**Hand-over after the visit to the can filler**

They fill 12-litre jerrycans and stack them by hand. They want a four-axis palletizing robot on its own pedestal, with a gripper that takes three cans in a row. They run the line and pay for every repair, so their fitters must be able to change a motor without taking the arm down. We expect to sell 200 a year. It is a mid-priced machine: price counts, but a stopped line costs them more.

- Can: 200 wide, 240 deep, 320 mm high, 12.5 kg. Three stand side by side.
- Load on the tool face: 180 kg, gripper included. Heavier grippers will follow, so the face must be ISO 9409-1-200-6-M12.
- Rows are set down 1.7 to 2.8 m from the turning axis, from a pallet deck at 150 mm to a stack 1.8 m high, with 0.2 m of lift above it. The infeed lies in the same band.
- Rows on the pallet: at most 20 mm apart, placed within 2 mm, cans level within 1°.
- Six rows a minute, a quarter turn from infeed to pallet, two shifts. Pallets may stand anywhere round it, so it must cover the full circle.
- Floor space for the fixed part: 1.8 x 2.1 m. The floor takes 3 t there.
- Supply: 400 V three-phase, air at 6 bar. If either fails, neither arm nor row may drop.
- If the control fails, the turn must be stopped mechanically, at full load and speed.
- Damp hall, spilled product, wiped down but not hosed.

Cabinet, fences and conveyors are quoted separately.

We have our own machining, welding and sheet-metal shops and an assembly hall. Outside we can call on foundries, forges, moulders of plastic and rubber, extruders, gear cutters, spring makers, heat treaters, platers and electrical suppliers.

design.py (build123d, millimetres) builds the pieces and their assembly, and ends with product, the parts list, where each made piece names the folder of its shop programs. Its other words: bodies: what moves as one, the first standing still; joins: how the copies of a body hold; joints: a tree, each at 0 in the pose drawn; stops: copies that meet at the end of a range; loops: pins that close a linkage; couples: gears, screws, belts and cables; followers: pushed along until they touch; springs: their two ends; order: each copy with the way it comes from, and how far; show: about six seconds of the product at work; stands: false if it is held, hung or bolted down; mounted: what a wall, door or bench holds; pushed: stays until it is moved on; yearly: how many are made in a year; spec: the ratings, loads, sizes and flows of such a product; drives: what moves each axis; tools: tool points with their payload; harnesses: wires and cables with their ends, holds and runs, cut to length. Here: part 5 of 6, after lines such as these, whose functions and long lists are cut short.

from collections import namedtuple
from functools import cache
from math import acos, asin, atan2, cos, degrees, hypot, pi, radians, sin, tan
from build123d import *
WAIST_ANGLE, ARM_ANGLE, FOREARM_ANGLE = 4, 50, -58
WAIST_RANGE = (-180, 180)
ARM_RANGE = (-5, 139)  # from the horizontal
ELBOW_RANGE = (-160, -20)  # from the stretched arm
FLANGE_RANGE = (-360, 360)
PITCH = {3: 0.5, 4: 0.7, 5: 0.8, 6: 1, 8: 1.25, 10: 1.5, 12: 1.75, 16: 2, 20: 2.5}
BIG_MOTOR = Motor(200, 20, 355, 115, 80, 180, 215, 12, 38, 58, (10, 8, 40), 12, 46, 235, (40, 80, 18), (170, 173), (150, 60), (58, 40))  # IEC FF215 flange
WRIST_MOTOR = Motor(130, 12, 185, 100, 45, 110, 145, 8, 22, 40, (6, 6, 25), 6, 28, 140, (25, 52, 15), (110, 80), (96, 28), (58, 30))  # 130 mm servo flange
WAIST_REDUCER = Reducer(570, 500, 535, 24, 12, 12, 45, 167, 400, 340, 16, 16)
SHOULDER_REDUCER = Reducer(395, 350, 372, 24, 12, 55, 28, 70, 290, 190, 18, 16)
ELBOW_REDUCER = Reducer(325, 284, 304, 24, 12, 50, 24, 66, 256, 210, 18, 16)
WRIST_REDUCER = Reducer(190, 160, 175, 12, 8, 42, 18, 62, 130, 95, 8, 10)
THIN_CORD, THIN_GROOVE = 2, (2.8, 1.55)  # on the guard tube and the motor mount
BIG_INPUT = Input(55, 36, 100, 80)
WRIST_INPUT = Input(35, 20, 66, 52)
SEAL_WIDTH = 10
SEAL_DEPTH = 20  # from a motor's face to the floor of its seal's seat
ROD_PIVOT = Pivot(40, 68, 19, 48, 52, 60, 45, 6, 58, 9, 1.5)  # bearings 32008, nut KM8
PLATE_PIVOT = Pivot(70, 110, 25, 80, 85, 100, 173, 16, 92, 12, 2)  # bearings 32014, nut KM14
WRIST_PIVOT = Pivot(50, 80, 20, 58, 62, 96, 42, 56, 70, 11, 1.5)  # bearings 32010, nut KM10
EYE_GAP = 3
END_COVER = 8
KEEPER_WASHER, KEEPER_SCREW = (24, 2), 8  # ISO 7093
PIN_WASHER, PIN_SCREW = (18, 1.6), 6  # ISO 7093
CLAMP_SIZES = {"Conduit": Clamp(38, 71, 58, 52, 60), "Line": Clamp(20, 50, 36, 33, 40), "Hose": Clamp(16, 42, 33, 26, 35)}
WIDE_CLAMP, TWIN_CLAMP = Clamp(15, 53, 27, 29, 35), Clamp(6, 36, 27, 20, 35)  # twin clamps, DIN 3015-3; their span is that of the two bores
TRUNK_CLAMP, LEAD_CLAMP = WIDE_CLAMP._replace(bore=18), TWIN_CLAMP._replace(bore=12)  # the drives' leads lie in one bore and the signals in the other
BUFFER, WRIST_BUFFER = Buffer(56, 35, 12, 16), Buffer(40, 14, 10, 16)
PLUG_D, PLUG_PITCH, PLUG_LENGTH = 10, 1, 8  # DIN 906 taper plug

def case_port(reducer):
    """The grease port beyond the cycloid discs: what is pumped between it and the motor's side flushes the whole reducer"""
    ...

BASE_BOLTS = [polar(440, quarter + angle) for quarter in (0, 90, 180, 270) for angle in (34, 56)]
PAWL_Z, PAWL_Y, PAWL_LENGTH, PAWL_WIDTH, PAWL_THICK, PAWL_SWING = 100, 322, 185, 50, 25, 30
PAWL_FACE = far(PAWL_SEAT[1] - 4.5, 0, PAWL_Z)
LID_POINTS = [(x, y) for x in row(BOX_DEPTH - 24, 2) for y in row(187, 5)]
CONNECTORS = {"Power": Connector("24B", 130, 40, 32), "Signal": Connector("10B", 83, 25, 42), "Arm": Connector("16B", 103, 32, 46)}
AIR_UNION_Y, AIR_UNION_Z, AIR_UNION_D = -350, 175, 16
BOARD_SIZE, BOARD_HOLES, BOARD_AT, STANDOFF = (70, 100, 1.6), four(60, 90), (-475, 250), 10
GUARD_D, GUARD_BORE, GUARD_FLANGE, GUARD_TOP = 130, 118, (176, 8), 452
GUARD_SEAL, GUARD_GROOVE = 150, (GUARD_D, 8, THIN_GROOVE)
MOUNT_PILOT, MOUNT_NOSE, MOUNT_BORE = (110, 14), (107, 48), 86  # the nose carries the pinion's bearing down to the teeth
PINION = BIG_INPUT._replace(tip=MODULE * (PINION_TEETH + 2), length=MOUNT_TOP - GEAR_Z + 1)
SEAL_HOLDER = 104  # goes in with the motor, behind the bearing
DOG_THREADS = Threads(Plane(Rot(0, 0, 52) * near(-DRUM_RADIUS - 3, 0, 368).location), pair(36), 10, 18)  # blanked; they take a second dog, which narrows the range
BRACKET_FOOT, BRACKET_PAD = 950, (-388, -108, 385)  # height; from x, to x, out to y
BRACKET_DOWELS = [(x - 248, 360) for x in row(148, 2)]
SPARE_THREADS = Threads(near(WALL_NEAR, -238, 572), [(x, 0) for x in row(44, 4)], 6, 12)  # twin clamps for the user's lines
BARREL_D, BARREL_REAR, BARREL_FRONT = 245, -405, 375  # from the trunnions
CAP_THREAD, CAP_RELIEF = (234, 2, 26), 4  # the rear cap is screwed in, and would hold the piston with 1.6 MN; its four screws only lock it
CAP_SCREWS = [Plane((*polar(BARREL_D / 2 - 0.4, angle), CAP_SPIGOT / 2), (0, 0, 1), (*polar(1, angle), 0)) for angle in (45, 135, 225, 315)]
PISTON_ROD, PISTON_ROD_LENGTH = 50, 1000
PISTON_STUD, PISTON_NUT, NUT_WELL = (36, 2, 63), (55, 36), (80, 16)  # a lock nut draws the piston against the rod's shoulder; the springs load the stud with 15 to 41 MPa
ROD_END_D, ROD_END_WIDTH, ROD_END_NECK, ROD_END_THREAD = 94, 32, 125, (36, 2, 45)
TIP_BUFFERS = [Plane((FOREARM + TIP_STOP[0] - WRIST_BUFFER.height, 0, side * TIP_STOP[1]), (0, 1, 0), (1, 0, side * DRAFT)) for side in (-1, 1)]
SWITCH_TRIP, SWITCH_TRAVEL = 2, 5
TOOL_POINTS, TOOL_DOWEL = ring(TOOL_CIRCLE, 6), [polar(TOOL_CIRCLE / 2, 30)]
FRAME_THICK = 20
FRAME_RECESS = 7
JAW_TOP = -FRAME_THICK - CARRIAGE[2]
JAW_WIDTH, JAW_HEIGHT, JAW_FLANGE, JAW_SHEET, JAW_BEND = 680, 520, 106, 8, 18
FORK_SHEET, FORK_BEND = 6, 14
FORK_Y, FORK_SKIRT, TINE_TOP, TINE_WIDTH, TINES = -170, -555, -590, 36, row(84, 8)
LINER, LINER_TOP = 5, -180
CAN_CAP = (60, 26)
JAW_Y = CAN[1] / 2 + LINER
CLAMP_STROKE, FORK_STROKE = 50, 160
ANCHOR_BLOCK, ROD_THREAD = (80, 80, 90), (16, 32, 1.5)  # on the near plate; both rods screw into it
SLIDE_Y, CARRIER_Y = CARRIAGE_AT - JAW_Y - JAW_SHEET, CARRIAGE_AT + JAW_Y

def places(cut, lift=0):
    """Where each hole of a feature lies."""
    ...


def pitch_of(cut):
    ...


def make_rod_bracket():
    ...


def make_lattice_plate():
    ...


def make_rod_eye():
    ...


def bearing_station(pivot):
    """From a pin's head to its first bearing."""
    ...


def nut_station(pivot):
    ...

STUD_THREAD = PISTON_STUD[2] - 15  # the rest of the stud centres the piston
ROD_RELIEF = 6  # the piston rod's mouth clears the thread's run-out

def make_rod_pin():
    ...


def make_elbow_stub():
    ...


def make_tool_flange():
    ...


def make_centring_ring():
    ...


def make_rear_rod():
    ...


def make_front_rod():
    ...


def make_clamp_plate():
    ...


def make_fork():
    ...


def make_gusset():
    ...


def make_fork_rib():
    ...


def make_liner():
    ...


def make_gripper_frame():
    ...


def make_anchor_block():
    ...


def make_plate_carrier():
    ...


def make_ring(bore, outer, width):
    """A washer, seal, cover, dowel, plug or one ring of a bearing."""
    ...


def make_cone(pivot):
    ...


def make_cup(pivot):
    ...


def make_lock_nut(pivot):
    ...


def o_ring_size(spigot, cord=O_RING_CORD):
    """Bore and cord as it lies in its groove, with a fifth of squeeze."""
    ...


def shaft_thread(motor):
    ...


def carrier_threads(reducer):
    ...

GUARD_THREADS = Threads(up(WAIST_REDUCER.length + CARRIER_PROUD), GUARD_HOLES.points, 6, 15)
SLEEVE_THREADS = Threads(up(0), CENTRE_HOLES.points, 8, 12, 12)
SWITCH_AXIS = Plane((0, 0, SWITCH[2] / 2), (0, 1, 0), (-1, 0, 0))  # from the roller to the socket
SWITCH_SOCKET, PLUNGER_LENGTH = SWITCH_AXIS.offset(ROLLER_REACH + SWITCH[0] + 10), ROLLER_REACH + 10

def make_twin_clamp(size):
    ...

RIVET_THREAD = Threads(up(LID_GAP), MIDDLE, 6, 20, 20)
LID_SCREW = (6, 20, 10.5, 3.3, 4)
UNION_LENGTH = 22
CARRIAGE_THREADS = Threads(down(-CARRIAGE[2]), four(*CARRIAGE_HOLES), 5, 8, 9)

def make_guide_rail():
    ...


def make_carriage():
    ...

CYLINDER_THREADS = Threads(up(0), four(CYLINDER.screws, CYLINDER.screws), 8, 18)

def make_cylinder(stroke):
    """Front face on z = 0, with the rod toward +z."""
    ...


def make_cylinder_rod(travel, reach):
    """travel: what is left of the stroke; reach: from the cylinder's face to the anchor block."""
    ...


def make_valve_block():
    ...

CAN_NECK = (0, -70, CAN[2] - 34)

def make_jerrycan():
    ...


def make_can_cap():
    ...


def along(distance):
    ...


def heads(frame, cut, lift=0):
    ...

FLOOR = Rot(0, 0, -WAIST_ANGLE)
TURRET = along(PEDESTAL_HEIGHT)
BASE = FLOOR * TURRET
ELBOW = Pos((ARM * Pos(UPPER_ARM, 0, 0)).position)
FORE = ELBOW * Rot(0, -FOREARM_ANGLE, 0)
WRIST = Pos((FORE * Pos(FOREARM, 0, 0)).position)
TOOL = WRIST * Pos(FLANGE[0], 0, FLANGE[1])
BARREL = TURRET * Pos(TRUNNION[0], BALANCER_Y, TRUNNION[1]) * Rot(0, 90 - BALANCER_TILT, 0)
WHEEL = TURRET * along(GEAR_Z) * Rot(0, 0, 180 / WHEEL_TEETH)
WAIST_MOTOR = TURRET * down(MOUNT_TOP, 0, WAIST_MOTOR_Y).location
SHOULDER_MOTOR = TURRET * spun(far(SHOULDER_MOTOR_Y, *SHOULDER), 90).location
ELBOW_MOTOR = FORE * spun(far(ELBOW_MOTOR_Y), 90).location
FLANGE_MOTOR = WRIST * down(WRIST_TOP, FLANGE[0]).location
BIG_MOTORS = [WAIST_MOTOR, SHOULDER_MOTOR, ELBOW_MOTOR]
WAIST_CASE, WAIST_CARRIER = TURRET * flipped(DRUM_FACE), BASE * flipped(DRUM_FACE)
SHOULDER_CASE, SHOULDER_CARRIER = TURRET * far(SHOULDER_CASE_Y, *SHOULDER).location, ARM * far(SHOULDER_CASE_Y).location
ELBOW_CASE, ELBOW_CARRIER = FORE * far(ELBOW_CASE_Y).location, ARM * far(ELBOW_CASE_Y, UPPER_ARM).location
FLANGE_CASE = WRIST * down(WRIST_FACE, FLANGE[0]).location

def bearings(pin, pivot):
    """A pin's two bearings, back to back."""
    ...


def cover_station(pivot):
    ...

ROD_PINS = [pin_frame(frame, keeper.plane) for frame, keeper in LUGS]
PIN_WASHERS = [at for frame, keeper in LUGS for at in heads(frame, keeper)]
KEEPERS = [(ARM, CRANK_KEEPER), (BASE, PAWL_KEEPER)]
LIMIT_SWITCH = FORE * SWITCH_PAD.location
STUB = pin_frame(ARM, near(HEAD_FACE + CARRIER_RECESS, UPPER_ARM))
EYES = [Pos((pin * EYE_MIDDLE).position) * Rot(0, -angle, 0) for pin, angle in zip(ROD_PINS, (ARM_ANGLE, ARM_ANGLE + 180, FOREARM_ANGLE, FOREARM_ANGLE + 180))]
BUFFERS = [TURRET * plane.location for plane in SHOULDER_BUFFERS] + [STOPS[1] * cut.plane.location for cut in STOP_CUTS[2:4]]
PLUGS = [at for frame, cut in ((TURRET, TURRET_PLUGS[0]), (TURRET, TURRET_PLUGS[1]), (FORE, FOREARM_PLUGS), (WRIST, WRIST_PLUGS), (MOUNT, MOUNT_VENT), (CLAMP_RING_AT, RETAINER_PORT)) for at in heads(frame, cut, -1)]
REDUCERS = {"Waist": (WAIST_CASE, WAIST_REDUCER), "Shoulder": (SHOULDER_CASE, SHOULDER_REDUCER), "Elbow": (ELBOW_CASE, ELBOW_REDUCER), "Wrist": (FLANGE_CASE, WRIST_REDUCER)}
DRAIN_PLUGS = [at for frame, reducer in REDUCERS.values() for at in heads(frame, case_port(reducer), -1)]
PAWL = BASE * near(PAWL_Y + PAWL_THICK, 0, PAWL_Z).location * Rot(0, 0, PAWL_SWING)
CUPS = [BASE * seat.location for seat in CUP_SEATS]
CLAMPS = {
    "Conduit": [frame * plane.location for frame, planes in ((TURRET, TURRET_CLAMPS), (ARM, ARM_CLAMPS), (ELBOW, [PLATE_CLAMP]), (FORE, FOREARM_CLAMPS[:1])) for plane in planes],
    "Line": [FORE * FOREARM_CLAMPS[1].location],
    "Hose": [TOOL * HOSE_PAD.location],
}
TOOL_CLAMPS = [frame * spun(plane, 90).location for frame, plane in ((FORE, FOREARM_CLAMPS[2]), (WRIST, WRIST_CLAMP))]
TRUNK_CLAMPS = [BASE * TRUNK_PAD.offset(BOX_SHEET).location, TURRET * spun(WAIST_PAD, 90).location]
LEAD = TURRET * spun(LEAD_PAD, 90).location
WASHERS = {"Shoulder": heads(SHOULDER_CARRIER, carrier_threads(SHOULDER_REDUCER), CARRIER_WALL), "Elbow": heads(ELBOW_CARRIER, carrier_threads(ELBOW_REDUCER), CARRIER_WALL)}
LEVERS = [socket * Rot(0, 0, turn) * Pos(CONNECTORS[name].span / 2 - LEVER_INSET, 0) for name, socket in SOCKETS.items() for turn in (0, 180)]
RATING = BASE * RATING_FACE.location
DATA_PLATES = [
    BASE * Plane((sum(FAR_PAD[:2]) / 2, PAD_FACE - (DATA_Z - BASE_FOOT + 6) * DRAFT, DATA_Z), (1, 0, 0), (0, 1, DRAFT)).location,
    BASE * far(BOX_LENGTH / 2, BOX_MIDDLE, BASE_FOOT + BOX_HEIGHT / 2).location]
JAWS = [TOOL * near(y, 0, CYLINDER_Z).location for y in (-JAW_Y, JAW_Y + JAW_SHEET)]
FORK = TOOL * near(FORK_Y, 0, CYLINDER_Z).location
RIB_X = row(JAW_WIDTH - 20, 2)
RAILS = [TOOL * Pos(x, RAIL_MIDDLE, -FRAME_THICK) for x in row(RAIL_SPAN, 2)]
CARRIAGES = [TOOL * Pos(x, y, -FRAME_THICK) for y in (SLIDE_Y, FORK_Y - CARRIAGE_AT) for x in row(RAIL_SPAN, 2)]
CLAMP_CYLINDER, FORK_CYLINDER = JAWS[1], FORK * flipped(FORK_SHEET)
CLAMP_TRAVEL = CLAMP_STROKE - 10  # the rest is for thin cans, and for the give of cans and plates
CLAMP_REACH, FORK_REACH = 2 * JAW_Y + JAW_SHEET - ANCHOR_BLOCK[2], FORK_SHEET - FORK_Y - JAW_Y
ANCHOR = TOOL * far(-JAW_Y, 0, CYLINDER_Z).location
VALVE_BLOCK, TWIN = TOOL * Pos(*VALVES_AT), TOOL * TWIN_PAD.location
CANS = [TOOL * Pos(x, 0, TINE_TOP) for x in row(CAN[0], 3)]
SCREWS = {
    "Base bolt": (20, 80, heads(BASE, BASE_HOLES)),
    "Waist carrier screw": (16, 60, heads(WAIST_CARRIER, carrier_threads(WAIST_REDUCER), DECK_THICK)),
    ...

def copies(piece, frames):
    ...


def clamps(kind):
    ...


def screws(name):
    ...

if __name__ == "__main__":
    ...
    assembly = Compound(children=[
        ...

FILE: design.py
        FLANGE_MOTOR * along(SEAL_DEPTH - SEAL_WIDTH) * make_ring(WRIST_INPUT.hub, WRIST_INPUT.seal, SEAL_WIDTH),  # Wrist input seal-1
        TOOL * make_tool_flange(),  # Tool flange-1
        TURRET * make_rod_bracket(),  # Rod bracket-1
        *copies(make_ring(0, 10, 32), [TURRET * Pos(x, y, BRACKET_FOOT - 14) for x, y in BRACKET_DOWELS]),  # Bracket dowel
        STUB * make_elbow_stub(),  # Elbow stub-1
        ELBOW * make_lattice_plate(),  # Lattice plate-1
        *copies(make_cone(PLATE_PIVOT), bearings(STUB, PLATE_PIVOT)),  # Plate bearing cone
        *copies(make_cup(PLATE_PIVOT), bearings(STUB, PLATE_PIVOT)),  # Plate bearing cup
        STUB * along(PLATE_PIVOT.lug + EYE_GAP) * make_ring(PLATE_PIVOT.track, PLATE_PIVOT.outer, SEAL_WIDTH),  # Plate seal-1
        STUB * along(nut_station(PLATE_PIVOT)) * make_lock_nut(PLATE_PIVOT),  # Plate nut-1
        STUB * along(cover_station(PLATE_PIVOT)) * make_ring(0, PLATE_PIVOT.outer, END_COVER),  # Plate end cover-1
        *copies(make_rod_eye(), [eye * Rot(90, 0, 0) for eye in EYES]),  # Rod eye
        EYES[0] * Rot(0, 90, 0) * make_rear_rod(),  # Rear rod-1
        EYES[2] * Rot(0, 90, 0) * make_front_rod(),  # Front rod-1
        *copies(make_rod_pin(), ROD_PINS),  # Rod pin
        *copies(make_cone(ROD_PIVOT), [at for pin in ROD_PINS for at in bearings(pin, ROD_PIVOT)]),  # Rod bearing cone
        *copies(make_cup(ROD_PIVOT), [at for pin in ROD_PINS for at in bearings(pin, ROD_PIVOT)]),  # Rod bearing cup
        *copies(make_ring(ROD_PIVOT.track, ROD_PIVOT.outer, SEAL_WIDTH), [pin * along(ROD_PIVOT.lug + EYE_GAP) for pin in ROD_PINS]),  # Rod seal
        *copies(make_lock_nut(ROD_PIVOT), [pin * along(nut_station(ROD_PIVOT)) for pin in ROD_PINS]),  # Rod nut
        *copies(make_ring(0, ROD_PIVOT.outer, END_COVER), [pin * along(cover_station(ROD_PIVOT)) for pin in ROD_PINS]),  # Rod end cover
        *copies(make_ring(8.4, *KEEPER_WASHER), [heads(frame, keeper, -KEEPER_WASHER[1])[0] for frame, keeper in KEEPERS]),  # Keeper washer
        *copies(make_ring(6.4, *PIN_WASHER), PIN_WASHERS),  # Pin washer
        *copies(make_twin_clamp(TRUNK_CLAMP), TRUNK_CLAMPS),  # Trunk clamp
        LEAD * make_twin_clamp(LEAD_CLAMP),  # Lead clamp-1
        *clamps("Conduit"),  # Conduit clamp
        *clamps("Line"),  # Line clamp
        *clamps("Hose"),  # Hose clamp
        *copies(make_twin_clamp(WIDE_CLAMP), heads(TURRET, SPARE_THREADS)),  # Spare clamp
        *copies(make_twin_clamp(WIDE_CLAMP), TOOL_CLAMPS),  # Tool clamp
        TWIN * make_twin_clamp(TWIN_CLAMP),  # Twin clamp-1
        TOOL * make_gripper_frame(),  # Gripper frame-1
        TOOL * along(-FRAME_RECESS) * make_centring_ring(),  # Centring ring-1
        TOOL * Pos(*TOOL_DOWEL[0], -12) * make_ring(0, 12, 24),  # Tool dowel-1
        ANCHOR * make_anchor_block(),  # Anchor block-1
        TOOL * Pos(0, CARRIER_Y, -FRAME_THICK) * make_plate_carrier(),  # Plate carrier-1
        *copies(make_guide_rail(), RAILS),  # Guide rail
        *copies(make_carriage(), CARRIAGES),  # Carriage
        *copies(make_clamp_plate(), JAWS),  # Clamp plate
        *copies(make_gusset(), [TOOL * Pos(x - FORK_SHEET / 2, y, JAW_TOP - JAW_SHEET) * Plane.YZ.location for y in (-JAW_Y, JAW_Y + JAW_SHEET) for x in RIB_X]),  # Gusset
        *copies(make_liner(), [JAWS[0] * along(-LINER), JAWS[1] * along(JAW_SHEET)]),  # Liner
        FORK * make_fork(),  # Fork-1
        *copies(make_fork_rib(), [TOOL * Pos(x + FORK_SHEET / 2, FORK_Y - FORK_SHEET, JAW_TOP - FORK_SHEET) * Rot(0, 0, 180) * Plane.YZ.location for x in RIB_X]),  # Fork rib
        CLAMP_CYLINDER * make_cylinder(CLAMP_STROKE),  # Clamp cylinder-1
        CLAMP_CYLINDER * make_cylinder_rod(CLAMP_TRAVEL, CLAMP_REACH),  # Clamp cylinder rod-1
        FORK_CYLINDER * make_cylinder(FORK_STROKE),  # Fork cylinder-1
        FORK_CYLINDER * make_cylinder_rod(FORK_STROKE, FORK_REACH),  # Fork cylinder rod-1
        VALVE_BLOCK * make_valve_block(),  # Valve block-1
        *copies(make_jerrycan(), CANS),  # Jerrycan
        *copies(make_can_cap(), [can * Pos(*CAN_NECK) for can in CANS]),  # Can cap
        *screws("Base bolt"),  # Base bolt
        *screws("Waist carrier screw"),  # Waist carrier screw
        *screws("Waist case screw"),  # Waist case screw
        *screws("Guard screw"),  # Guard screw
        *screws("Gear screw"),  # Gear screw
        *screws("Mount screw"),  # Mount screw
        *screws("Motor screw"),  # Motor screw
        *screws("Pinion screw"),  # Pinion screw
        *screws("Input screw"),  # Input screw
        *screws("Shoulder case screw"),  # Shoulder case screw
        *screws("Shoulder carrier screw"),  # Shoulder carrier screw
        *screws("Elbow case screw"),  # Elbow case screw
        *screws("Elbow carrier screw"),  # Elbow carrier screw
        *screws("Wrist case screw"),  # Wrist case screw
        *screws("Wrist carrier screw"),  # Wrist carrier screw
        *screws("Wrist motor screw"),  # Wrist motor screw
        *screws("Wrist input screw"),  # Wrist input screw
        *screws("Bracket screw"),  # Bracket screw
        *screws("Trunnion screw"),  # Trunnion screw
        *screws("Ring screw"),  # Ring screw
        *screws("Mandrel screw"),  # Mandrel screw
        *screws("Cup screw"),  # Cup screw
        *screws("Switch screw"),  # Switch screw
        *screws("Pin screw"),  # Pin screw
        *screws("Keeper screw"),  # Keeper screw
        *screws("Shaft screw"),  # Shaft screw
        *screws("Cover screw"),  # Cover screw
        *screws("Stop screw"),  # Stop screw
        *screws("Trunk clamp screw"),  # Trunk clamp screw
        *screws("Lead clamp screw"),  # Lead clamp screw
        *screws("Conduit clamp screw"),  # Conduit clamp screw
        *screws("Line clamp screw"),  # Line clamp screw
        *screws("Hose clamp screw"),  # Hose clamp screw
        *screws("Spare clamp screw"),  # Spare clamp screw
        *screws("Tool clamp screw"),  # Tool clamp screw
        *screws("Twin clamp screw"),  # Twin clamp screw
        *screws("Hood screw"),  # Hood screw
        *screws("Earth screw"),  # Earth screw
        *screws("Socket screw"),  # Socket screw
        *screws("Panel screw"),  # Panel screw
        *screws("Blanking screw"),  # Blanking screw
        *screws("Board screw"),  # Board screw
        *screws("Tool screw"),  # Tool screw
        *screws("Anchor screw"),  # Anchor screw
        *screws("Rail screw"),  # Rail screw
        *screws("Jaw screw"),  # Jaw screw
        *screws("Fork screw"),  # Fork screw
        *screws("Carrier screw"),  # Carrier screw
        *screws("Cylinder screw"),  # Cylinder screw
        *screws("Valve screw"),  # Valve screw
    ])


# ================================================================ the product
def point(frame, x=0, y=0, z=0):
    return [round(v, 4) for v in (frame * Pos(x, y, z)).position]


def way(frame, x=0, y=0, z=1):
    return [round(v, 7) for v in ((frame * Pos(x, y, z)).position - frame.position).normalized()]


def some(piece, first, last=None):
    return [f"{piece}-{k}" for k in range(first, (last or first) + 1)]


def every(screw):
    return some(screw, 1, len(SCREWS[screw][2]))


def one(*pieces):
    return [f"{piece}-1" for piece in pieces]


def thread(male, d, pitch, start, end):
    return {"male": male, "d": d, "pitch": pitch, "from": [0, 0, start], "to": [0, 0, end]}


def tapped(*cuts):
    return [{"male": False, "d": cut.d, "pitch": pitch_of(cut), "from": point(at), "to": point(at, z=-cut.depth)} for cut in cuts for at in places(cut)]


def bought(name, grams, finish="steel", material="steel", **more):
    return {"bought": name, "grams": grams, "finish": finish, "material": material, **more}


def seal(bore, outer, rubber="NBR"):
    return bought(f"radial shaft seal {bore}x{outer}x{SEAL_WIDTH} {rubber}", round((outer**2 - bore**2) / 90), "black rubber", f"rubber {rubber}")


def o_ring(*size):
    """Bought 2% smaller than its groove, so that it hugs it."""
    bore, cord = o_ring_size(*size)
    return bought(f"O-ring {round(0.98 * bore)}x{cord} NBR 70", round(bore * cord**2 / 320, 1), "black rubber", "rubber NBR")


def pivot_parts(name, pivot, bearing, grams):
    return {
        f"{name} bearing cone": bought(f"tapered roller bearing {bearing}", round(0.65 * grams)),
        f"{name} bearing cup": bought(f"tapered roller bearing {bearing}", round(0.35 * grams)),
        f"{name} seal": seal(pivot.track, pivot.outer),
        f"{name} nut": bought(f"self-locking shaft nut M{pivot.journal}x{pivot.pitch}", round(0.3 * grams), threads=[thread(False, pivot.journal, pivot.pitch, 0, pivot.nut_height)]),
        f"{name} end cover": bought(f"sealing end cover {pivot.outer}x{END_COVER} NBR", round(pivot.outer**2 / 120), ROBOT_GREY, "rubber NBR"),  # a steel cup in a rubber skin, drawn at its bore's size
    }


def servo_parts(name, unit, *grams):
    parts = {"stator": "copper", "brake": "blackened steel", "encoder": "black plastic", "bearing inner": "steel", "bearing outer": "steel"}
    return {f"{name} {part}": bought(unit, mass, finish) for (part, finish), mass in zip(parts.items(), grams)}


def reducer_parts(name, reducer, unit, case, bearing, carrier, gear, more=()):
    return {
        f"{name} main bearing": bought(unit, bearing),
        f"{name} reducer case": bought(unit, case, ROBOT_GREY, threads=tapped(case_port(reducer))),
        f"{name} reducer carrier": bought(unit, carrier, threads=tapped(carrier_threads(reducer), *more)),
        f"{name} reducer input": bought(unit, gear, **({"threads": tapped(SLEEVE_THREADS)} if more else {})),
        f"{name} O-ring": o_ring(reducer.pilot),
    }


ROBOT_GREY, PEDESTAL_GREY, GRIPPER_GREY, MOTOR_BLACK = "#c4c5c8 paint", "#9d9f90 paint", "#b4b5a8 paint", "#1b1a19 paint"
BIG_SERVO = "AC servo motor 400 V 5.5 kW 35 N m at 1500 rpm, for seconds 102 N m or 3600 rpm, with thermal protector, 24 V brake and absolute encoder, flange FF215"
SMALL_SERVO = "AC servo motor 400 V 1.5 kW 7.2 N m, 21.5 N m peak, to 4000 rpm, with thermal protector, 24 V brake and absolute encoder, flange 130"
LIMIT = "safety limit switch 24 V 1.5 A, metal, IP67, roller plunger with return spring, two positive-opening contacts, M12 socket"
HOUSINGS = [("bulkhead housing", 2.8), ("closed IP65 feed-through housing with multi-hole gland", 5)]  # and grams to the millimetre of span
CYLINDERS = {name: f"pneumatic cylinder ISO 15552 63 x {stroke} with lengthened rod and throttle fittings" for name, stroke in (("Clamp", CLAMP_STROKE), ("Fork", FORK_STROKE))}
MADE = [
    ("mild steel S235", PEDESTAL_GREY, ["Foot plate", "Leg", "Short rail", "Long rail", "Top plate", "Seat plate"]),
    ("ductile iron", ROBOT_GREY, ["Base", "Turret", "Rod bracket", "Lattice plate"]),
    ("aluminium A356", ROBOT_GREY, ["Motor mount", "Upper arm", "Forearm", "Wrist"]),
    ("cast steel", ROBOT_GREY, ["Rod eye"]),
    ("structural steel S355", ROBOT_GREY, ["Rear rod", "Front rod", "Barrel", "Trunnion boss", "Front cap", "Rear cap", "Clamp ring", "Stop block", "Stop pawl"]),
    ("structural steel S355", "blackened steel", ["Guard tube", "Seal holder", "Eye spacer"]),
    ("structural steel S355", "steel", ["Piston"]),
    ("steel C45", "chrome", ["Piston rod"]),
    ("mild steel S235", ROBOT_GREY, ["Crush cup"]),
    ("acetal (POM)", "white plastic", ["Spring mandrel"]),
    ("steel DC01", ROBOT_GREY, ["Box tray", "Box hood", "Box lid", "Hub cover", "Connector panel"]),
    ("case-hardening steel 16MnCr5", "steel", ["Centre gear", "Waist pinion"]),  # flanks at 530 MPa at the 6,500 N m that the waist's drive is set to, and at 730 if it gave 12,200, of the 1,470 that the case bears; hobbed before hardening and not ground
    ("alloy steel 42CrMo4", "zinc steel", ["Rod pin", "Elbow stub", "Wrist shaft", "Wrist sleeve", "Balancer pin", "Balancer eye"]),
    ("steel C45", ROBOT_GREY, ["Trunnion pin"]),
    ("steel C45", "blackened steel", ["Tool flange", "Centring ring"]),
    ("phosphor bronze", "bronze", ["Guide ring"]),
    ("spring steel", "blackened steel", ["Outer spring", "Inner spring"]),  # the inner one is shot-peened
    ("aluminium 6061-T6", "aluminium", ["Gripper frame", "Anchor block", "Plate carrier"]),
    ("structural steel S355", GRIPPER_GREY, ["Clamp plate", "Gusset", "Fork", "Fork rib"]),
    ("stainless steel 304", "stainless steel", ["Rating plate", "Data plate"]),
    ("rubber NBR", "black rubber", ["Liner"]),
    ("foam", "black rubber", ["Box gasket", "Lid gasket"]),  # closed-cell EPDM
    ("FR4", "green plastic", ["Battery board"]),
]
PIECES = {
    **{name: {"folder": name.lower().replace(" ", "_"), "material": material, "finish": finish} for material, finish, names in MADE for name in names},
    **{name: {"bought": f"ISO4762 M{d}x{length}", "finish": "blackened steel"} for name, (d, length, _) in SCREWS.items()},
    **reducer_parts("Waist", WAIST_REDUCER, "hollow cycloidal reducer 500C, 37.34:1, 4900 N m", 65000, 1500, 82000, 4500, [GUARD_THREADS]),
    **reducer_parts("Shoulder", SHOULDER_REDUCER, "cycloidal reducer 700N, 203.52:1, 7000 N m", 33800, 1100, 62000, 1100),
    **reducer_parts("Elbow", ELBOW_REDUCER, "cycloidal reducer 500N, 192.75:1, 4900 N m", 12100, 950, 42000, 1100),
    **reducer_parts("Wrist", WRIST_REDUCER, "cycloidal reducer 100N, 81:1, 1000 N m", 4100, 450, 9000, 220),
    **pivot_parts("Rod", ROD_PIVOT, 32008, 270), **pivot_parts("Plate", PLATE_PIVOT, 32014, 840), **pivot_parts("Wrist", WRIST_PIVOT, 32010, 370),
    **servo_parts("Servo", BIG_SERVO, 12500, 4200, 250, 160, 210), **servo_parts("Wrist motor", SMALL_SERVO, 2700, 900, 200, 55, 75),
    "Servo motor": bought(BIG_SERVO, 6300, MOTOR_BLACK),
    "Servo shaft": bought(BIG_SERVO, 11000, threads=tapped(shaft_thread(BIG_MOTOR))),
    "Wrist motor": bought(SMALL_SERVO, 1750, MOTOR_BLACK),
    "Wrist motor shaft": bought(SMALL_SERVO, 2500, threads=tapped(shaft_thread(WRIST_MOTOR))),
    "Motor key": bought("parallel key DIN 6885 A 10x8x40", 24),
    "Wrist motor key": bought("parallel key DIN 6885 A 6x6x25", 7),
    "Centre bearing inner": bought("ball bearing 61830", 600),
    "Centre bearing outer": bought("ball bearing 61830", 700),
    "Eye bearing inner": bought("spherical plain bearing GE40, PTFE-lined", 150),
    "Eye bearing outer": bought("spherical plain bearing GE40, PTFE-lined", 170),
    "Guard seal": seal(GUARD_D, GUARD_SEAL),
    "Pinion seal": seal(PINION.hub, PINION.seal, "FKM"),
    "Input seal": seal(BIG_INPUT.hub, BIG_INPUT.seal, "FKM"),
    "Wrist input seal": seal(WRIST_INPUT.hub, WRIST_INPUT.seal, "FKM"),
    "Base dowel": {"bought": "ISO2338 16x50"},
    "Base washer": {"bought": "ISO7089 M20"},
    "Base nut": {"bought": "ISO4032 M20"},
    "Pawl pin": bought("hardened dowel pin with a draw thread, ISO 8735 20x75", 175),
    "Pinion bearing inner": bought("ball bearing 6012", 180),
    "Pinion bearing outer": bought("ball bearing 6012", 230),
    "Pinion circlip": bought("circlip DIN 471 60x2", 13, "blackened steel", "spring steel", flexible=True),
    "Eye circlip": bought("circlip DIN 472 62x2", 11, "blackened steel", "spring steel", flexible=True),
    "Centre wave washer": bought("bearing preload wave washer 179x189, 6 high when free, 900 N at 3", 45, material="spring steel"),  # drawn as the ring that it fills
    "Holder O-ring": o_ring(SEAL_HOLDER, THIN_CORD),
    "Stop dowel": bought("hardened dowel pin ISO 8734 16x60", 94),
    "Shoulder washer": {"bought": "ISO7089 M16"},
    "Elbow washer": {"bought": "ISO7089 M16"},
    "Bonded washer": bought("bonded washer M12, steel with an NBR lip", 2),
    "Wrist bonded washer": bought("bonded washer M6, steel with an NBR lip", 0.5),
    "Guard O-ring": o_ring(GUARD_D, THIN_CORD),
    "Mount O-ring": o_ring(MOUNT_PILOT[0], THIN_CORD),
    "Bracket dowel": {"bought": "ISO2338 10x32"},
    "Tool dowel": {"bought": "ISO2338 12x24"},
    "Cap screw": {"bought": "ISO10642 M6x20"},
    **{f"{name} plug": bought("taper screw plug DIN 906 M10x1, coated with sealant", 4, threads=[thread(True, PLUG_D, PLUG_PITCH, 0, -PLUG_LENGTH)]) for name in ("Grease", "Drain")},
    "Standoff": {"bought": f"STANDOFF M3x{STANDOFF}"},
    "Union nut": {"bought": "ISO4035 M16x1.5"},
    "Earth lock washer": bought("serrated lock washer DIN 6798 A 6.4", 0.4),
    "Vent plug": bought("ribbed tube plug 28 with vent", 3, "black plastic", "LDPE"),  # drawn without its ribs
    "Keeper washer": bought("large washer ISO 7093 8", 6),
    "Pin washer": bought("large washer ISO 7093 6", 3),
    "Trunnion bush": bought("maintenance-free plain bush 50x58x30, filament-wound, lined with PTFE fabric", 40, "black plastic", "phenolic laminate"),
    "Wear band": bought("piston guide tape 9.7 x 2.5, bronze-filled PTFE, cut from the roll to 710", 53, "#7a5a3a plastic", "PTFE"),
    "Rod wiper": bought("metal-cased rod wiper 50x60x7 NBR", 15, "black rubber", "rubber NBR"),
    "Piston nut": bought("all-metal lock nut DIN 980 M36x2, class 10", 450, threads=[thread(False, *PISTON_STUD[:2], 0, PISTON_NUT[1])]),
    "Waist buffer": bought("polyurethane buffer 50 x 16 on a steel plate, with a centre hole", 75, "#cdb48c plastic", "TPU"),
    "Limit switch": bought(LIMIT, 90, "#3a3d42 paint", "zinc"),
    "Switch plunger": bought(LIMIT, 18),
    "Rivet nut": bought("blind rivet nut M6, closed end, 3.5 spacer head", 9, "zinc steel", threads=tapped(RIVET_THREAD)),
    "Lid screw": {"bought": f"ISO7380 M{LID_SCREW[0]}x{LID_SCREW[1]}", "finish": "zinc steel"},
    "Grooved pin": bought("round head grooved pin ISO 8746 4x8", 1.3, "zinc steel"),
    **{name: bought(f"polyurethane buffer {size.d} x {size.height} with M{size.stud} stud", grams, "#cdb48c plastic", "TPU", threads=[thread(True, size.stud, PITCH[size.stud], 0, -size.stud_length)])
       for name, size, grams in (("Buffer", BUFFER, 160), ("Wrist buffer", WRIST_BUFFER, 45))},
    **{f"{kind} clamp": bought(f"cable block clamp DIN 3015, bore {size.bore}", round(size.length * size.height / 70), "black plastic", "PP") for kind, size in CLAMP_SIZES.items()},
    **{f"{name} {part}": bought(f"heavy-duty connector {size.size}, {shell}, {size.poles} poles, {rating}", round(weight * size.span), "#70747c paint", "aluminium")
       for (name, size), rating in zip(CONNECTORS.items(), ("modules 830 V 40 A and 500 V 16 A", "250 V 10 A", "modules 830 V 40 A, 400 V 16 A and 50 V 4 A"))
       for part, shell, weight in (("socket", *HOUSINGS[name == "Arm"]), ("plug", "hood with gland", 3.8))},
    "Locking lever": bought("locking clip for heavy-duty housings 10B to 24B", 20, "stainless steel", "stainless steel 304"),
    "Clinch nut": {"bought": "CLINCH M4"},
    **{f"{name} clamp": bought(f"twin hose clamp DIN 3015-3, bores {size.bore}", grams, "black plastic", "PP") for name, size, grams in (
        ("Spare", WIDE_CLAMP, 30), ("Tool", WIDE_CLAMP, 30), ("Trunk", TRUNK_CLAMP, 27), ("Twin", TWIN_CLAMP, 22), ("Lead", LEAD_CLAMP, 19))},
    "Air union": bought("push-in bulkhead union 8 mm, M16x1.5", 45, "nickel", "brass", threads=[thread(True, AIR_UNION_D, 1.5, 0, -UNION_LENGTH)]),
    "Guide rail": bought("profile rail guide, size 20, long block", 1650),
    "Carriage": bought("profile rail guide, size 20, long block", 390, "dark grey paint", threads=tapped(CARRIAGE_THREADS)),
    **{f"{name} cylinder": bought(CYLINDERS[name], grams, "#2b2c2e paint", "aluminium", threads=tapped(CYLINDER_THREADS)) for name, grams in (("Clamp", 1500), ("Fork", 2000))},
    **{f"{name} cylinder rod": bought(CYLINDERS[name], grams, "chrome", threads=[thread(True, ROD_THREAD[0], ROD_THREAD[2], reach, reach + ROD_THREAD[1])]) for name, grams, reach in (("Clamp", 650, CLAMP_REACH), ("Fork", 1100, FORK_REACH))},
    "Valve block": bought("valve terminal 24 V 2 W, two double-solenoid detented 5/2 valves with regulator, pilot check valves and pressure switches", 1200, "aluminium", "aluminium"),
    "Jerrycan": bought("jerrycan 12 l, filled", 12500, "#eef0f6 plastic", "HDPE", prop=True,
                       threads=[{"male": True, "d": CAN_CAP[0] - 9, "pitch": 4, "from": [*CAN_NECK[:2], CAN_NECK[2] + CAN_CAP[1] - 2], "to": list(CAN_NECK)}]),
    "Can cap": bought("screw cap DIN 51", 18, "#c0281e plastic", "HDPE", prop=True, threads=[thread(False, CAN_CAP[0] - 9, 4, 2, CAN_CAP[1] - 2)]),
}
PIECES["Piston rod"]["threads"] = [thread(False, *ROD_END_THREAD[:2], PISTON_ROD_LENGTH - ROD_RELIEF, PISTON_ROD_LENGTH - ROD_END_THREAD[2] - 5), thread(True, *PISTON_STUD[:2], 0, STUD_THREAD)]
PIECES["Barrel"]["threads"] = [thread(False, *CAP_THREAD[:2], BARREL_REAR, BARREL_REAR + CAP_THREAD[2])]
PIECES["Rear cap"]["threads"] = [thread(True, *CAP_THREAD, CAP_RELIEF)]
PIECES["Balancer eye"]["threads"] = [thread(True, *ROD_END_THREAD[:2], -ROD_END_NECK - ROD_END_THREAD[2], -ROD_END_NECK - ROD_RELIEF + 1)]

X, Y, Z = [1, 0, 0], [0, 1, 0], [0, 0, 1]
NEAR, BELOW = [0, -1, 0], [0, 0, -1]


def clamped(kind, first, last=None):
    """These clamps, counted from the base, and their screws."""
    return some(f"{kind} clamp", first, last) + some(f"{kind} clamp screw", 2 * first - 1, 2 * (last or first))


def twin_clamp(kind, k):
    return [f"{kind} clamp-{k}", f"{kind} clamp screw-{k}"]


def washers(joint):
    return some(f"{joint} washer", 1, len(WASHERS[joint]))


def keeper(k):
    return [f"Keeper washer-{k}", f"Keeper screw-{k}"]


def earthed(k):
    return [f"Earth lock washer-{k}", f"Earth screw-{k}"]


def on_pin(k):
    return [f"Rod pin-{k}", f"Rod nut-{k}", *[copy for piece in ("Rod bearing cone", "Pin washer", "Pin screw") for copy in some(piece, 2 * k - 1, 2 * k)]]


def in_eyes(k):
    return [*some("Rod eye", k, k + 1), *some("Rod seal", k, k + 1), *some("Rod end cover", k, k + 1), *some("Rod bearing cup", 2 * k - 1, 2 * k + 2)]


def in_case(name, k):
    return [f"{name} stator-{k}", f"{name} brake-{k}", f"{name} encoder-{k}", *some(f"{name} bearing outer", 2 * k - 1, 2 * k)]


def rotor(name, k):
    return [f"{name} shaft-{k}", *some(f"{name} bearing inner", 2 * k - 1, 2 * k)]


def servo(k):
    return [f"Servo motor-{k}", *in_case("Servo", k), *some("Motor screw", 4 * k - 3, 4 * k)]


def pin_ring(name):
    return [f"{name} reducer case-1", *some(f"{name} main bearing", 1, 2)]


BODIES = {
    "ground": one("Top plate", "Base"),
    "pawl": one("Stop pawl"),
    "turret": [
        *one("Turret", "Waist O-ring", "Centre bearing outer", "Guard seal", "Motor mount", "Mount O-ring", "Pinion seal", "Shoulder O-ring", "Input seal", "Rod bracket"),
        *one("Pinion bearing outer", "Seal holder", "Holder O-ring"), "Grease plug-11", *some("Drain plug", 1, 2),
        *every("Waist case screw"), *every("Mount screw"), *every("Shoulder case screw"), *every("Bracket screw"), *every("Trunnion screw"), *servo(1), *servo(2), *on_pin(1),
        *some("Trunnion pin", 1, 2), *some("Bracket dowel", 1, 2), *some("Buffer", 1, 2), *some("Grease plug", 1, 6),
        *earthed(2), *twin_clamp("Trunk", 2), *twin_clamp("Lead", 1), *clamped("Conduit", 1, 2),
        *one("Connector panel", "Arm socket", "Arm plug"), "Air union-2", "Union nut-2", *some("Locking lever", 5, 6), *some("Clinch nut", 9, 12), *some("Socket screw", 9, 12), *every("Panel screw"),
        *some("Earth lock washer", 9, 10), *every("Blanking screw"),
        *some("Spare clamp", 1, 4), *every("Spare clamp screw"), *pin_ring("Waist"), *pin_ring("Shoulder")],
    "centre gear": [*one("Centre gear", "Waist reducer input"), *some("Centre bearing inner", 1, 2), *every("Gear screw")],
    "waist rotor": [*rotor("Servo", 1), *one("Motor key", "Waist pinion", "Pinion bearing inner", "Pinion circlip", "Bonded washer", "Pinion screw")],
    "upper arm": [
        *one("Upper arm", "Shoulder reducer carrier", "Elbow reducer carrier", "Hub cover", "Balancer pin", "Eye bearing inner", "Eye spacer", "Elbow stub", "Plate nut"),
        *every("Shoulder carrier screw"), *every("Elbow carrier screw"), *washers("Shoulder"), *washers("Elbow"), *every("Cover screw"), *every("Stop screw"),
        *some("Stop block", 1, 2), *some("Stop dowel", 1, 4), *some("Buffer", 3, 4), *some("Plate bearing cone", 1, 2), *keeper(1), *clamped("Conduit", 3, 4)],
    "shoulder rotor": [*rotor("Servo", 2), "Motor key-2", "Shoulder reducer input-1", "Bonded washer-2", "Input screw-1"],
    "forearm": [
        *one("Forearm", "Elbow O-ring"), *pin_ring("Elbow"), "Drain plug-3", *some("Wrist buffer", 1, 2), "Input seal-2", *every("Elbow case screw"), *servo(3),
        *some("Wrist bearing cup", 1, 2), *some("Wrist seal", 1, 2), *some("Grease plug", 7, 8), *earthed(3), *clamped("Conduit", 6), *clamped("Line", 1), *twin_clamp("Tool", 1),
        "Limit switch-1", *every("Switch screw")],
    "plunger": one("Switch plunger"),
    "elbow rotor": [*rotor("Servo", 3), "Motor key-3", "Elbow reducer input-1", "Bonded washer-3", "Input screw-2"],
    "wrist": [
        *one("Wrist", "Wrist shaft", "Wrist sleeve", "Wrist nut", "Wrist end cover", "Wrist O-ring", "Wrist motor", "Wrist input seal"), *pin_ring("Wrist"), "Drain plug-4", *in_case("Wrist motor", 1),
        *every("Wrist case screw"), *every("Wrist motor screw"), *some("Wrist bearing cone", 1, 2), *some("Grease plug", 9, 10), *on_pin(4), *every("Shaft screw"), *earthed(4), *twin_clamp("Tool", 2)],
    "flange rotor": [*rotor("Wrist motor", 1), *one("Wrist motor key", "Wrist reducer input", "Wrist bonded washer", "Wrist input screw")],
    "gripper": [
        *one("Tool flange", "Wrist reducer carrier", "Gripper frame", "Centring ring", "Tool dowel", "Plate carrier", "Clamp cylinder", "Valve block", "Twin clamp"), "Clamp plate-2", "Liner-2",
        *[copy for screw in ("Wrist carrier", "Tool", "Rail", "Carrier", "Valve", "Twin clamp") for copy in every(f"{screw} screw")],
        *some("Guide rail", 1, 2), *some("Gusset", 3, 4), *some("Cylinder screw", 1, 4), *clamped("Hose", 1),
        *some("Jerrycan", 1, 3), *some("Can cap", 1, 3)],  # the cans are only gripped, and are free once fork and clamp open
    "clamp": [*one("Clamp plate", "Liner", "Anchor block", "Clamp cylinder rod", "Fork cylinder rod"), *some("Gusset", 1, 2), *some("Carriage", 1, 2), *every("Jaw screw"), *every("Anchor screw")],
    "fork": ["Fork-1", "Fork cylinder-1", *some("Fork rib", 1, 2), *some("Carriage", 3, 4), *every("Fork screw"), *some("Cylinder screw", 5, 8)],
    "plate": [*one("Lattice plate", "Plate seal", "Plate end cover"), *some("Plate bearing cup", 1, 2), *on_pin(2), *on_pin(3), *clamped("Conduit", 5)],
    "rear rod": ["Rear rod-1", *in_eyes(1)],
    "front rod": ["Front rod-1", *in_eyes(3)],
    "barrel": [
        *one("Barrel", "Front cap", "Rear cap", "Guide ring", "Clamp ring", "Rod wiper", "Vent plug"), "Grease plug-12",
        *one("Outer spring", "Inner spring"),  # their rear ends go with the piston
        *some("Trunnion boss", 1, 2), *some("Trunnion bush", 1, 2), *some("Cap screw", 1, 4), *every("Ring screw")],
    "piston": [*one("Piston rod", "Piston", "Piston nut", "Wear band", "Spring mandrel", "Balancer eye", "Eye bearing outer", "Eye circlip"), *every("Mandrel screw")],
}


def hinge(name, on, moves, frame, axis=NEAR, limits=None, pose=0):
    return {"name": name, "type": "hinge", "on": on, "moves": moves, "at": point(frame), "axis": axis, **({"range": [limit - pose for limit in limits]} if limits else {})}

# The controller keeps each axis in its range and the forearm in FOREARM_RANGE. Just beyond stand the waist's pawl, the buffers of shoulder and elbow, and the forearm's limit switch.
# That switch drops the safety relay, so the wrist's buffers meet only a forearm without torque, whose weight draws it off them.
# The buffers take an overrun at teaching speed; after a blow at working speed they, or the waist's crushed cup, are renewed, and the links are checked.
# The controller alone limits the flange, and keeps the gripper off turret, pedestal and floor
# The pivots of wrist, plate, rods and barrel have no range of their own: they swing as far as the loops lead them, not all round
JOINTS = [
    hinge("waist", "ground", "turret", WAIST_CASE, Z, WAIST_RANGE, WAIST_ANGLE),
    hinge("pawl", "ground", "pawl", PAWL * along(PAWL_THICK / 2), way(PAWL), (-PAWL_SWING, PAWL_SWING), PAWL_SWING),
    hinge("shoulder", "turret", "upper arm", SHOULDER_CASE, NEAR, ARM_RANGE, ARM_ANGLE),
    hinge("elbow", "upper arm", "forearm", ELBOW_CASE, NEAR, ELBOW_RANGE, FOREARM_ANGLE - ARM_ANGLE),
    hinge("wrist pivot", "forearm", "wrist", WRIST),
    hinge("flange", "wrist", "gripper", FLANGE_CASE, Z, FLANGE_RANGE),
    hinge("plate pivot", "upper arm", "plate", STUB * along(bearing_station(PLATE_PIVOT))),
    hinge("rear rod", "turret", "rear rod", EYES[0]),
    hinge("front rod", "plate", "front rod", EYES[2]),
    hinge("trunnion", "turret", "barrel", BARREL),
    {"name": "balancer", "type": "slide", "on": "barrel", "moves": "piston", "at": point(BARREL, z=BARREL_FRONT), "axis": way(BARREL), "range": [-62, 162]},  # the crank ends the stroke at -56 and 156
    hinge("centre gear", "turret", "centre gear", WHEEL, Z),
    hinge("waist rotor", "turret", "waist rotor", WAIST_MOTOR, Z),
    hinge("shoulder rotor", "turret", "shoulder rotor", SHOULDER_MOTOR),
    hinge("elbow rotor", "forearm", "elbow rotor", ELBOW_MOTOR),
    hinge("flange rotor", "wrist", "flange rotor", FLANGE_MOTOR, Z),
    {"name": "limit switch", "type": "slide", "on": "forearm", "moves": "plunger", "at": point(LIMIT_SWITCH * SWITCH_AXIS.location, z=PLUNGER_LENGTH - 5), "axis": way(LIMIT_SWITCH, -1, 0, 0), "range": [0, SWITCH_TRAVEL]},
    {"name": "clamp", "type": "slide", "on": "gripper", "moves": "clamp", "at": point(CLAMP_CYLINDER), "axis": NEAR, "range": [0, CLAMP_TRAVEL]},
    {"name": "fork", "type": "slide", "on": "clamp", "moves": "fork", "at": point(FORK_CYLINDER), "axis": NEAR, "range": [0, FORK_STROKE]},
]

JOINS = [
    # MAG fillet welds
    *[[f"Leg-{k}", other, "weld"] for k in (1, 2, 3, 4) for side, end in [((k + 1) // 2, 2 - k % 2)]
      for other in (f"Foot plate-{side}", f"Short rail-{side}", f"Short rail-{side + 2}", f"Long rail-{end}", f"Long rail-{end + 2}", "Top plate-1")],
    *[[f"Short rail-{k}", f"Foot plate-{k}", "weld"] for k in (1, 2)],
    *[[beam, rail, "weld"] for beam in some("Long rail", 5, 6) for rail in some("Short rail", 3, 4)],
    *[[rail, "Top plate-1", "weld"] for rail in some("Short rail", 3, 4) + some("Long rail", 3, 6)],
    *[[f"Rod eye-{k}", "Rear rod-1" if k < 3 else "Front rod-1", "weld"] for k in (1, 2, 3, 4)],
    *[[piece, "Barrel-1", "weld"] for piece in ("Front cap-1", *some("Trunnion boss", 1, 2))],
    ["Seat plate-1", "Top plate-1", "weld"], ["Box hood-1", "Box tray-1", "weld"],
    *[[f"Gusset-{k}", f"Clamp plate-{(k + 1) // 2}", "weld"] for k in (1, 2, 3, 4)],
    *[[rib, "Fork-1", "weld"] for rib in some("Fork rib", 1, 2)],
    *[[a, b, "glue"] for a, b in (one("Data plate", "Base"), ("Data plate-2", "Box hood-1"), one("Box gasket", "Box tray"), one("Lid gasket", "Box lid"), one("Liner", "Clamp plate"), ("Liner-2", "Clamp plate-2"))],
    *[[lever, f"{name} {part}-1", "clamp"] for k, name in enumerate(CONNECTORS, 1) for lever in some("Locking lever", 2 * k - 1, 2 * k) for part in ("socket", "plug")],
    *[[nut, "Box hood-1", "crimp"] for nut in some("Rivet nut", 1, len(LID_POINTS))],
    # Dowels (m6 in H7), grooved pins, bushes, seals and end covers bring their own oversize, and are drawn without it
    *[[copy, seat, "press"] for seat, fitted in {
        "Top plate-1": some("Base dowel", 1, 2),
        "Box tray-1": some("Standoff", 1, 4) + some("Clinch nut", 1, 8),  # clinched
        "Connector panel-1": some("Clinch nut", 9, 12),
        "Base-1": ["Pawl pin-1", *some("Grooved pin", 1, 6)],
        "Turret-1": [*one("Guard seal", "Input seal"), *some("Bracket dowel", 1, 2)],
        "Centre gear-1": ["Centre bearing inner-1"],
        "Waist reducer input-1": ["Centre bearing inner-2"],
        "Seal holder-1": ["Pinion seal-1"],
        "Waist pinion-1": ["Pinion bearing inner-1"],
        "Upper arm-1": ["Elbow stub-1", *some("Stop dowel", 1, 4)],
        "Balancer eye-1": ["Eye bearing outer-1"],
        "Rear cap-1": ["Vent plug-1"],
        "Clamp ring-1": ["Rod wiper-1"],
        "Rod bracket-1": ["Rod pin-1"],
        "Forearm-1": ["Input seal-2", *some("Wrist bearing cup", 1, 2), *some("Wrist seal", 1, 2)],
        "Wrist-1": [*one("Wrist end cover", "Wrist input seal"), "Rod pin-4"],
        "Tool flange-1": ["Tool dowel-1"],
        "Lattice plate-1": [*one("Plate seal", "Plate end cover"), *some("Plate bearing cup", 1, 2), *some("Rod pin", 2, 3)],
        **{f"Trunnion boss-{k}": [f"Trunnion bush-{k}"] for k in (1, 2)},
        **{f"Rod eye-{k}": [f"Rod seal-{k}", f"Rod end cover-{k}", *some("Rod bearing cup", 2 * k - 1, 2 * k)] for k in (1, 2, 3, 4)},
    }.items() for copy in fitted],
]


# ---------------------------------------------------------------- order of assembly
def put(what, side=None, travel=80):
    step = {"put": [what] if isinstance(what, str) else what}
    return {**step, "from": side, "travel": travel} if side else step


def group(name, *steps):
    return {"group": name, "steps": list(steps)}


def back(side):
    return [-v for v in side]


def stretched_on(name):
    return {"put": one(f"{name} O-ring"), "in_place": "opened"}  # stretched over its spigot


def reducer_group(name):
    k = list(REDUCERS).index(name)
    return group(f"{name} reducer", put([*pin_ring(name), f"{name} reducer carrier-1"]), put(f"Drain plug-{k + 1}", way(DRAIN_PLUGS[k])), stretched_on(name))


def motor_steps(frame, motor, inside, key, gear, washer, end_screw, fixings):
    return [
        group(motor, put([motor, *inside]), put(key, way(frame, 1, 0, 0), 20), put(gear, way(frame)), put(washer, way(frame)), put(end_screw, way(frame), 180)),
        put(f"@{motor}", back(way(frame)), 240), put(fixings, back(way(frame)), 400)]


def servo_steps(k, gear, end_screw):
    return motor_steps(BIG_MOTORS[k - 1], f"Servo motor-{k}", in_case("Servo", k) + rotor("Servo", k), f"Motor key-{k}", gear, f"Bonded washer-{k}", end_screw, servo(k)[-4:])


def rollers(name, k):
    return [f"{name} bearing cone-{k}", f"{name} bearing cup-{k}"]


def pin_steps(k):
    """A rod's pin is pressed into its lug on the bench."""
    side = back(way(ROD_PINS[k - 1]))
    return [put(f"Rod pin-{k}", side, 130), *[put(some(piece, 2 * k - 1, 2 * k), side) for piece in ("Pin washer", "Pin screw")]]


def cup_steps(k, upward):
    """Cup and buffer slide down into their pocket, and one screw goes through both."""
    return [*[put(f"{piece}-{k}", way(CUPS[k - 1], 0, upward, 0), 110) for piece in ("Crush cup", "Waist buffer")], put(f"Cup screw-{k}", way(CUPS[k - 1]), 90)]


def rod_group(tube, first, frame):
    ends = [(k, way(ROD_PINS[k - 1])) for k in (first, first + 1)]
    return group(tube, put(tube), put(f"Rod eye-{first}", way(frame, -1, 0, 0)), put(f"Rod eye-{first + 1}", way(frame, 1, 0, 0)),
                 *[step for k, out in ends for step in (put(rollers("Rod", 2 * k - 1), back(out)), put(rollers("Rod", 2 * k), out), put(f"Rod seal-{k}", back(out)))])


def lever_steps(*levers):
    return [put(f"Locking lever-{k}", way(LEVERS[k - 1], 1, 0, 0), 30) for k in levers]


def clamp_steps(*kinds):
    return [step for kind in kinds for k, frame in enumerate(CLAMPS[kind], 1) for step in (put(clamped(kind, k)[0], way(frame), 40), put(clamped(kind, k)[1:], way(frame), 70))]


REARWARD, AHEAD = way(BASE, -1, 0, 0), way(BARREL)
ORDER = [
    # pedestal
    put(some("Foot plate", 1, 2)), put(some("Leg", 1, 4), Z), put(some("Short rail", 1, 2), Z, 850), put(some("Long rail", 1, 2), Z, 850),
    put(some("Short rail", 3, 4), Z, 200), put(some("Long rail", 3, 6), Z, 200), put("Top plate-1", Z), put("Seat plate-1", Z),
    # waist, built upside down
    group("wheel", put("Waist reducer input-1"), put("Centre gear-1", Z), put(every("Gear screw"), Z),
          put(one("Centre bearing inner", "Centre bearing outer"), Z), put(["Centre bearing inner-2", "Centre bearing outer-2"], BELOW)),
    reducer_group("Waist"), group("guard", put("Guard tube-1"), stretched_on("Guard")),
    group("box", put("Box tray-1"), put(some("Standoff", 1, 4), BELOW, 20), put(some("Clinch nut", 1, 8), back(REARWARD), 20), put("Box hood-1", Z, 200), put(some("Rivet nut", 1, 10), Z),
          put("Box gasket-1", back(REARWARD), 20), put("Data plate-2", way(DATA_PLATES[1])), put(one("Power socket", "Signal socket"), REARWARD),
          put(some("Socket screw", 1, 8), REARWARD), put("Air union-1", REARWARD), put("Union nut-1", back(REARWARD), 30), put("Battery board-1", Z, 200), put(every("Board screw"), Z, 200)),
    group("panel", put("Connector panel-1"), put(some("Clinch nut", 9, 12), X, 20), put("Arm socket-1", back(X), 120), put(some("Socket screw", 9, 12), back(X)), put("Air union-2", back(X)), put("Union nut-2", X, 30)),
    group("base", put("Base-1"), *cup_steps(1, 1), *cup_steps(2, -1),
          put("Stop pawl-1", Z, 200), put("Pawl pin-1", way(BASE, 0, 1, 0), 200), *[put(copy, way(BASE * PAWL_FACE.location), 200) for copy in keeper(2)],
          put("Rating plate-1", way(RATING)), put(some("Grooved pin", 1, 6), way(RATING)), put("Data plate-1", way(DATA_PLATES[0]))),
    group("waist", put("Turret-1"), put("Guard seal-1", BELOW, 200), put("@wheel", BELOW, 200), put("Centre wave washer-1", BELOW, 200),
          put("@Waist reducer", BELOW, 200), put(every("Waist case screw"), BELOW, 200), put("@base", BELOW, 200), put(every("Waist carrier screw"), BELOW, 220),
          put("@guard", BELOW, 470), put(every("Guard screw"), BELOW, 200),
          # The base's harness is laid here, while its whole way is open from below.
          put("@box", REARWARD), put(some("Earth lock washer", 5, 8), Z), put(every("Hood screw"), Z), *[put(copy, Z, 200) for copy in earthed(1) + twin_clamp("Trunk", 1)],
          put("@panel", Z), put(some("Earth lock washer", 9, 10), Z, 160), put(every("Panel screw"), Z, 160),
          *[put(copy, Z, 40) for copy in earthed(2)], *[put(copy, X, 50) for copy in twin_clamp("Trunk", 2)], *[put(copy, Z, 50) for copy in twin_clamp("Lead", 1)]),
    put("@waist", Z), put(some("Base dowel", 1, 2), Z),
    *[{"put": [bolt], "path": [[0, 0, 100], point(FLOOR, 0, 2 * y)]} for bolt, (_, y) in zip(every("Base bolt"), BASE_BOLTS)],
    put(some("Base washer", 1, 8), BELOW, 200), put(some("Base nut", 1, 8), BELOW, 200),
    group("mount", put("Motor mount-1"), put("Grease plug-11", X), stretched_on("Mount")), put("@mount", Z), put(every("Mount screw"), Z, 160),
    group("holder", put("Seal holder-1"), put("Pinion seal-1", BELOW), stretched_on("Holder")),
    group("pinion", put("Waist pinion-1"), put(one("Pinion bearing inner", "Pinion bearing outer"), Z, 180), put("Pinion circlip-1", Z, 180), put("@holder", Z)),
    *servo_steps(1, "@pinion", "Pinion screw-1"),
    put(some("Grease plug", 1, 2), NEAR), put(some("Grease plug", 3, 6), Z, 30), put(every("Blanking screw"), way(DOG_THREADS.plane.location)), *[put(f"Buffer-{k}", way(BUFFERS[k - 1]), 30) for k in (1, 2)],
    # shoulder
    reducer_group("Shoulder"), put("@Shoulder reducer", Y), put(every("Shoulder case screw"), Y),
    group("upper arm", put("Upper arm-1"), put("Elbow stub-1", NEAR, 320), put("Eye spacer-1", Y, 250), put(some("Stop dowel", 1, 4), NEAR), put(some("Stop block", 1, 2), NEAR),
          put(every("Stop screw"), NEAR, 100), *[put(f"Buffer-{k}", way(BUFFERS[k - 1]), 30) for k in (3, 4)]),
    put("@upper arm", Y), put(washers("Shoulder"), Y, 280), put(every("Shoulder carrier screw"), Y, 280), put("Hub cover-1", Y), put(every("Cover screw"), Y),
    put("Input seal-1", NEAR), *servo_steps(2, "Shoulder reducer input-1", "Input screw-1"),
    # balancer, closed in a press
    group("piston", put("Piston rod-1"), put("Piston-1", back(AHEAD)), put("Piston nut-1", back(AHEAD)), put("Spring mandrel-1", AHEAD, 1000), put(every("Mandrel screw"), back(AHEAD)),
          {"put": one("Wear band"), "in_place": "wound"}),
    group("cap", put("Rear cap-1"), put("Vent plug-1", back(AHEAD))),
    group("balancer", put("Barrel-1"), put("Front cap-1", AHEAD), put("Trunnion boss-1", NEAR), put("Trunnion boss-2", Y), put("Trunnion bush-1", NEAR), put("Trunnion bush-2", Y),
          put("Guide ring-1", AHEAD), put("Clamp ring-1", AHEAD), put(every("Ring screw"), AHEAD), put("Grease plug-12", way(PLUGS[11])),
          put("Outer spring-1", back(AHEAD), 800), put("Inner spring-1", back(AHEAD), 800), put("@piston", back(AHEAD), 1100), put("Rod wiper-1", AHEAD, 300),
          put("Balancer eye-1", AHEAD), put(one("Eye bearing inner", "Eye bearing outer"), Y), put("Eye circlip-1", Y), put("@cap", back(AHEAD)),
          *[put(f"Cap screw-{k}", way(BARREL * plane.location), 30) for k, plane in enumerate(CAP_SCREWS, 1)]),
    {"put": ["@balancer"], "path": [[0, 2.5, 0], [-1000 * v for v in AHEAD]]}, put("Trunnion pin-1", NEAR, 110), put("Trunnion pin-2", Y, 110), put(some("Trunnion screw", 1, 4), NEAR), put(some("Trunnion screw", 5, 8), Y),
    put("Balancer pin-1", Y, 250), *[put(copy, Y) for copy in keeper(1)],
    # elbow
    reducer_group("Elbow"),
    group("forearm", put("Forearm-1"), put("@Elbow reducer", Y, 120), put(every("Elbow case screw"), Y), put("Input seal-2", NEAR), put(some("Grease plug", 7, 8), NEAR),
          put(rollers("Wrist", 1), Y), put(rollers("Wrist", 2), NEAR), put("Wrist seal-1", Y), put("Wrist seal-2", NEAR),
          *[put(f"Wrist buffer-{k}", way(FORE * plane.location), 30) for k, plane in enumerate(TIP_BUFFERS, 1)]),
    put("@forearm", NEAR), put(washers("Elbow"), Y, 200), put(every("Elbow carrier screw"), Y, 200), *servo_steps(3, "Elbow reducer input-1", "Input screw-2"),
    # wrist
    reducer_group("Wrist"),
    group("wrist", put("Wrist-1"), pin_steps(4)[0], put("@Wrist reducer", BELOW), put(every("Wrist case screw"), BELOW), put("Tool flange-1", BELOW), put(every("Wrist carrier screw"), BELOW),
          put("Wrist input seal-1", Z), put(some("Grease plug", 9, 10), Z)),
    put("@wrist", way(FORE, 1, 0, 0), 200), put("Wrist shaft-1", Y, 220), put(every("Shaft screw"), Y),
    put("Wrist sleeve-1", NEAR), put("Wrist nut-1", NEAR), put("Wrist end cover-1", NEAR), put(one("Limit switch", "Switch plunger"), NEAR), put(every("Switch screw"), NEAR),
    *motor_steps(FLANGE_MOTOR, "Wrist motor-1", in_case("Wrist motor", 1) + rotor("Wrist motor", 1), *one("Wrist motor key", "Wrist reducer input", "Wrist bonded washer", "Wrist input screw"), every("Wrist motor screw")),
    *pin_steps(4)[1:],
    # levelling links
    group("bracket", put("Rod bracket-1"), *pin_steps(1)), put("@bracket", Z), put(some("Bracket dowel", 1, 2), Z), put(every("Bracket screw"), Z),
    rod_group("Front rod-1", 3, EYES[2]), put("@Front rod-1", Y, 200),
    group("plate", put("Lattice plate-1"), *pin_steps(2), *pin_steps(3), put(rollers("Plate", 1), NEAR), put(rollers("Plate", 2), Y), put("Plate seal-1", NEAR)),
    put("@plate", Y, 140), put("Plate nut-1", Y), put("Plate end cover-1", Y),
    rod_group("Rear rod-1", 1, EYES[0]), put("@Rear rod-1", Y, 200),
    *[put(f"{piece}-{k}", way(pin)) for k, pin in enumerate(ROD_PINS, 1) for piece in ("Rod nut", "Rod end cover")],
    # gripper
    group("frame", put("Gripper frame-1"), put(some("Guide rail", 1, 2), BELOW), put(every("Rail screw"), BELOW),
          put(some("Carriage", 1, 2), Y, 150), put(some("Carriage", 3, 4), NEAR, 260), put("Valve block-1", Z), put(every("Valve screw"), Z), put("Twin clamp-1", Z), put("Twin clamp screw-1", Z)),
    put(one("Centring ring", "Tool dowel"), BELOW), put("@frame", BELOW), put(every("Tool screw"), BELOW, 160),
    group("jaw 1", put("Clamp plate-1"), put(some("Gusset", 1, 2), Y, 100), put("Liner-1", Y), put("Anchor block-1", Y, 120), put(every("Anchor screw"), NEAR)),
    group("jaw 2", put("Clamp plate-2"), put(some("Gusset", 3, 4), Y, 100), put("Liner-2", NEAR), put(one("Clamp cylinder", "Clamp cylinder rod"), Y, 240), put(some("Cylinder screw", 1, 4), NEAR)),
    group("fork", put("Fork-1"), put(some("Fork rib", 1, 2), NEAR, 100), put(one("Fork cylinder", "Fork cylinder rod"), NEAR, 200), put(some("Cylinder screw", 5, 8), Y)),
    # Each cylinder's rod is turned into the anchor block as its plate is brought up.
    put("@jaw 1", BELOW), put(every("Jaw screw"), BELOW), put("Plate carrier-1", BELOW), put("@jaw 2", Y, 360), put(every("Carrier screw"), BELOW),
    put("@fork", NEAR, 560), put(every("Fork screw"), BELOW),
    # earth screws, cable clamps, the arm's and the tool's harnesses, and the lid
    *[put(copy, NEAR) for k in (3, 4) for copy in earthed(k)], *[put(copy, NEAR) for k in (1, 2) for copy in twin_clamp("Tool", k)],
    put("Conduit clamp-1", Z, 40), {"put": clamped("Conduit", 1)[1:], "path": [[0, 0, 75], [240, 0, 0], [0, 400, 0]]},
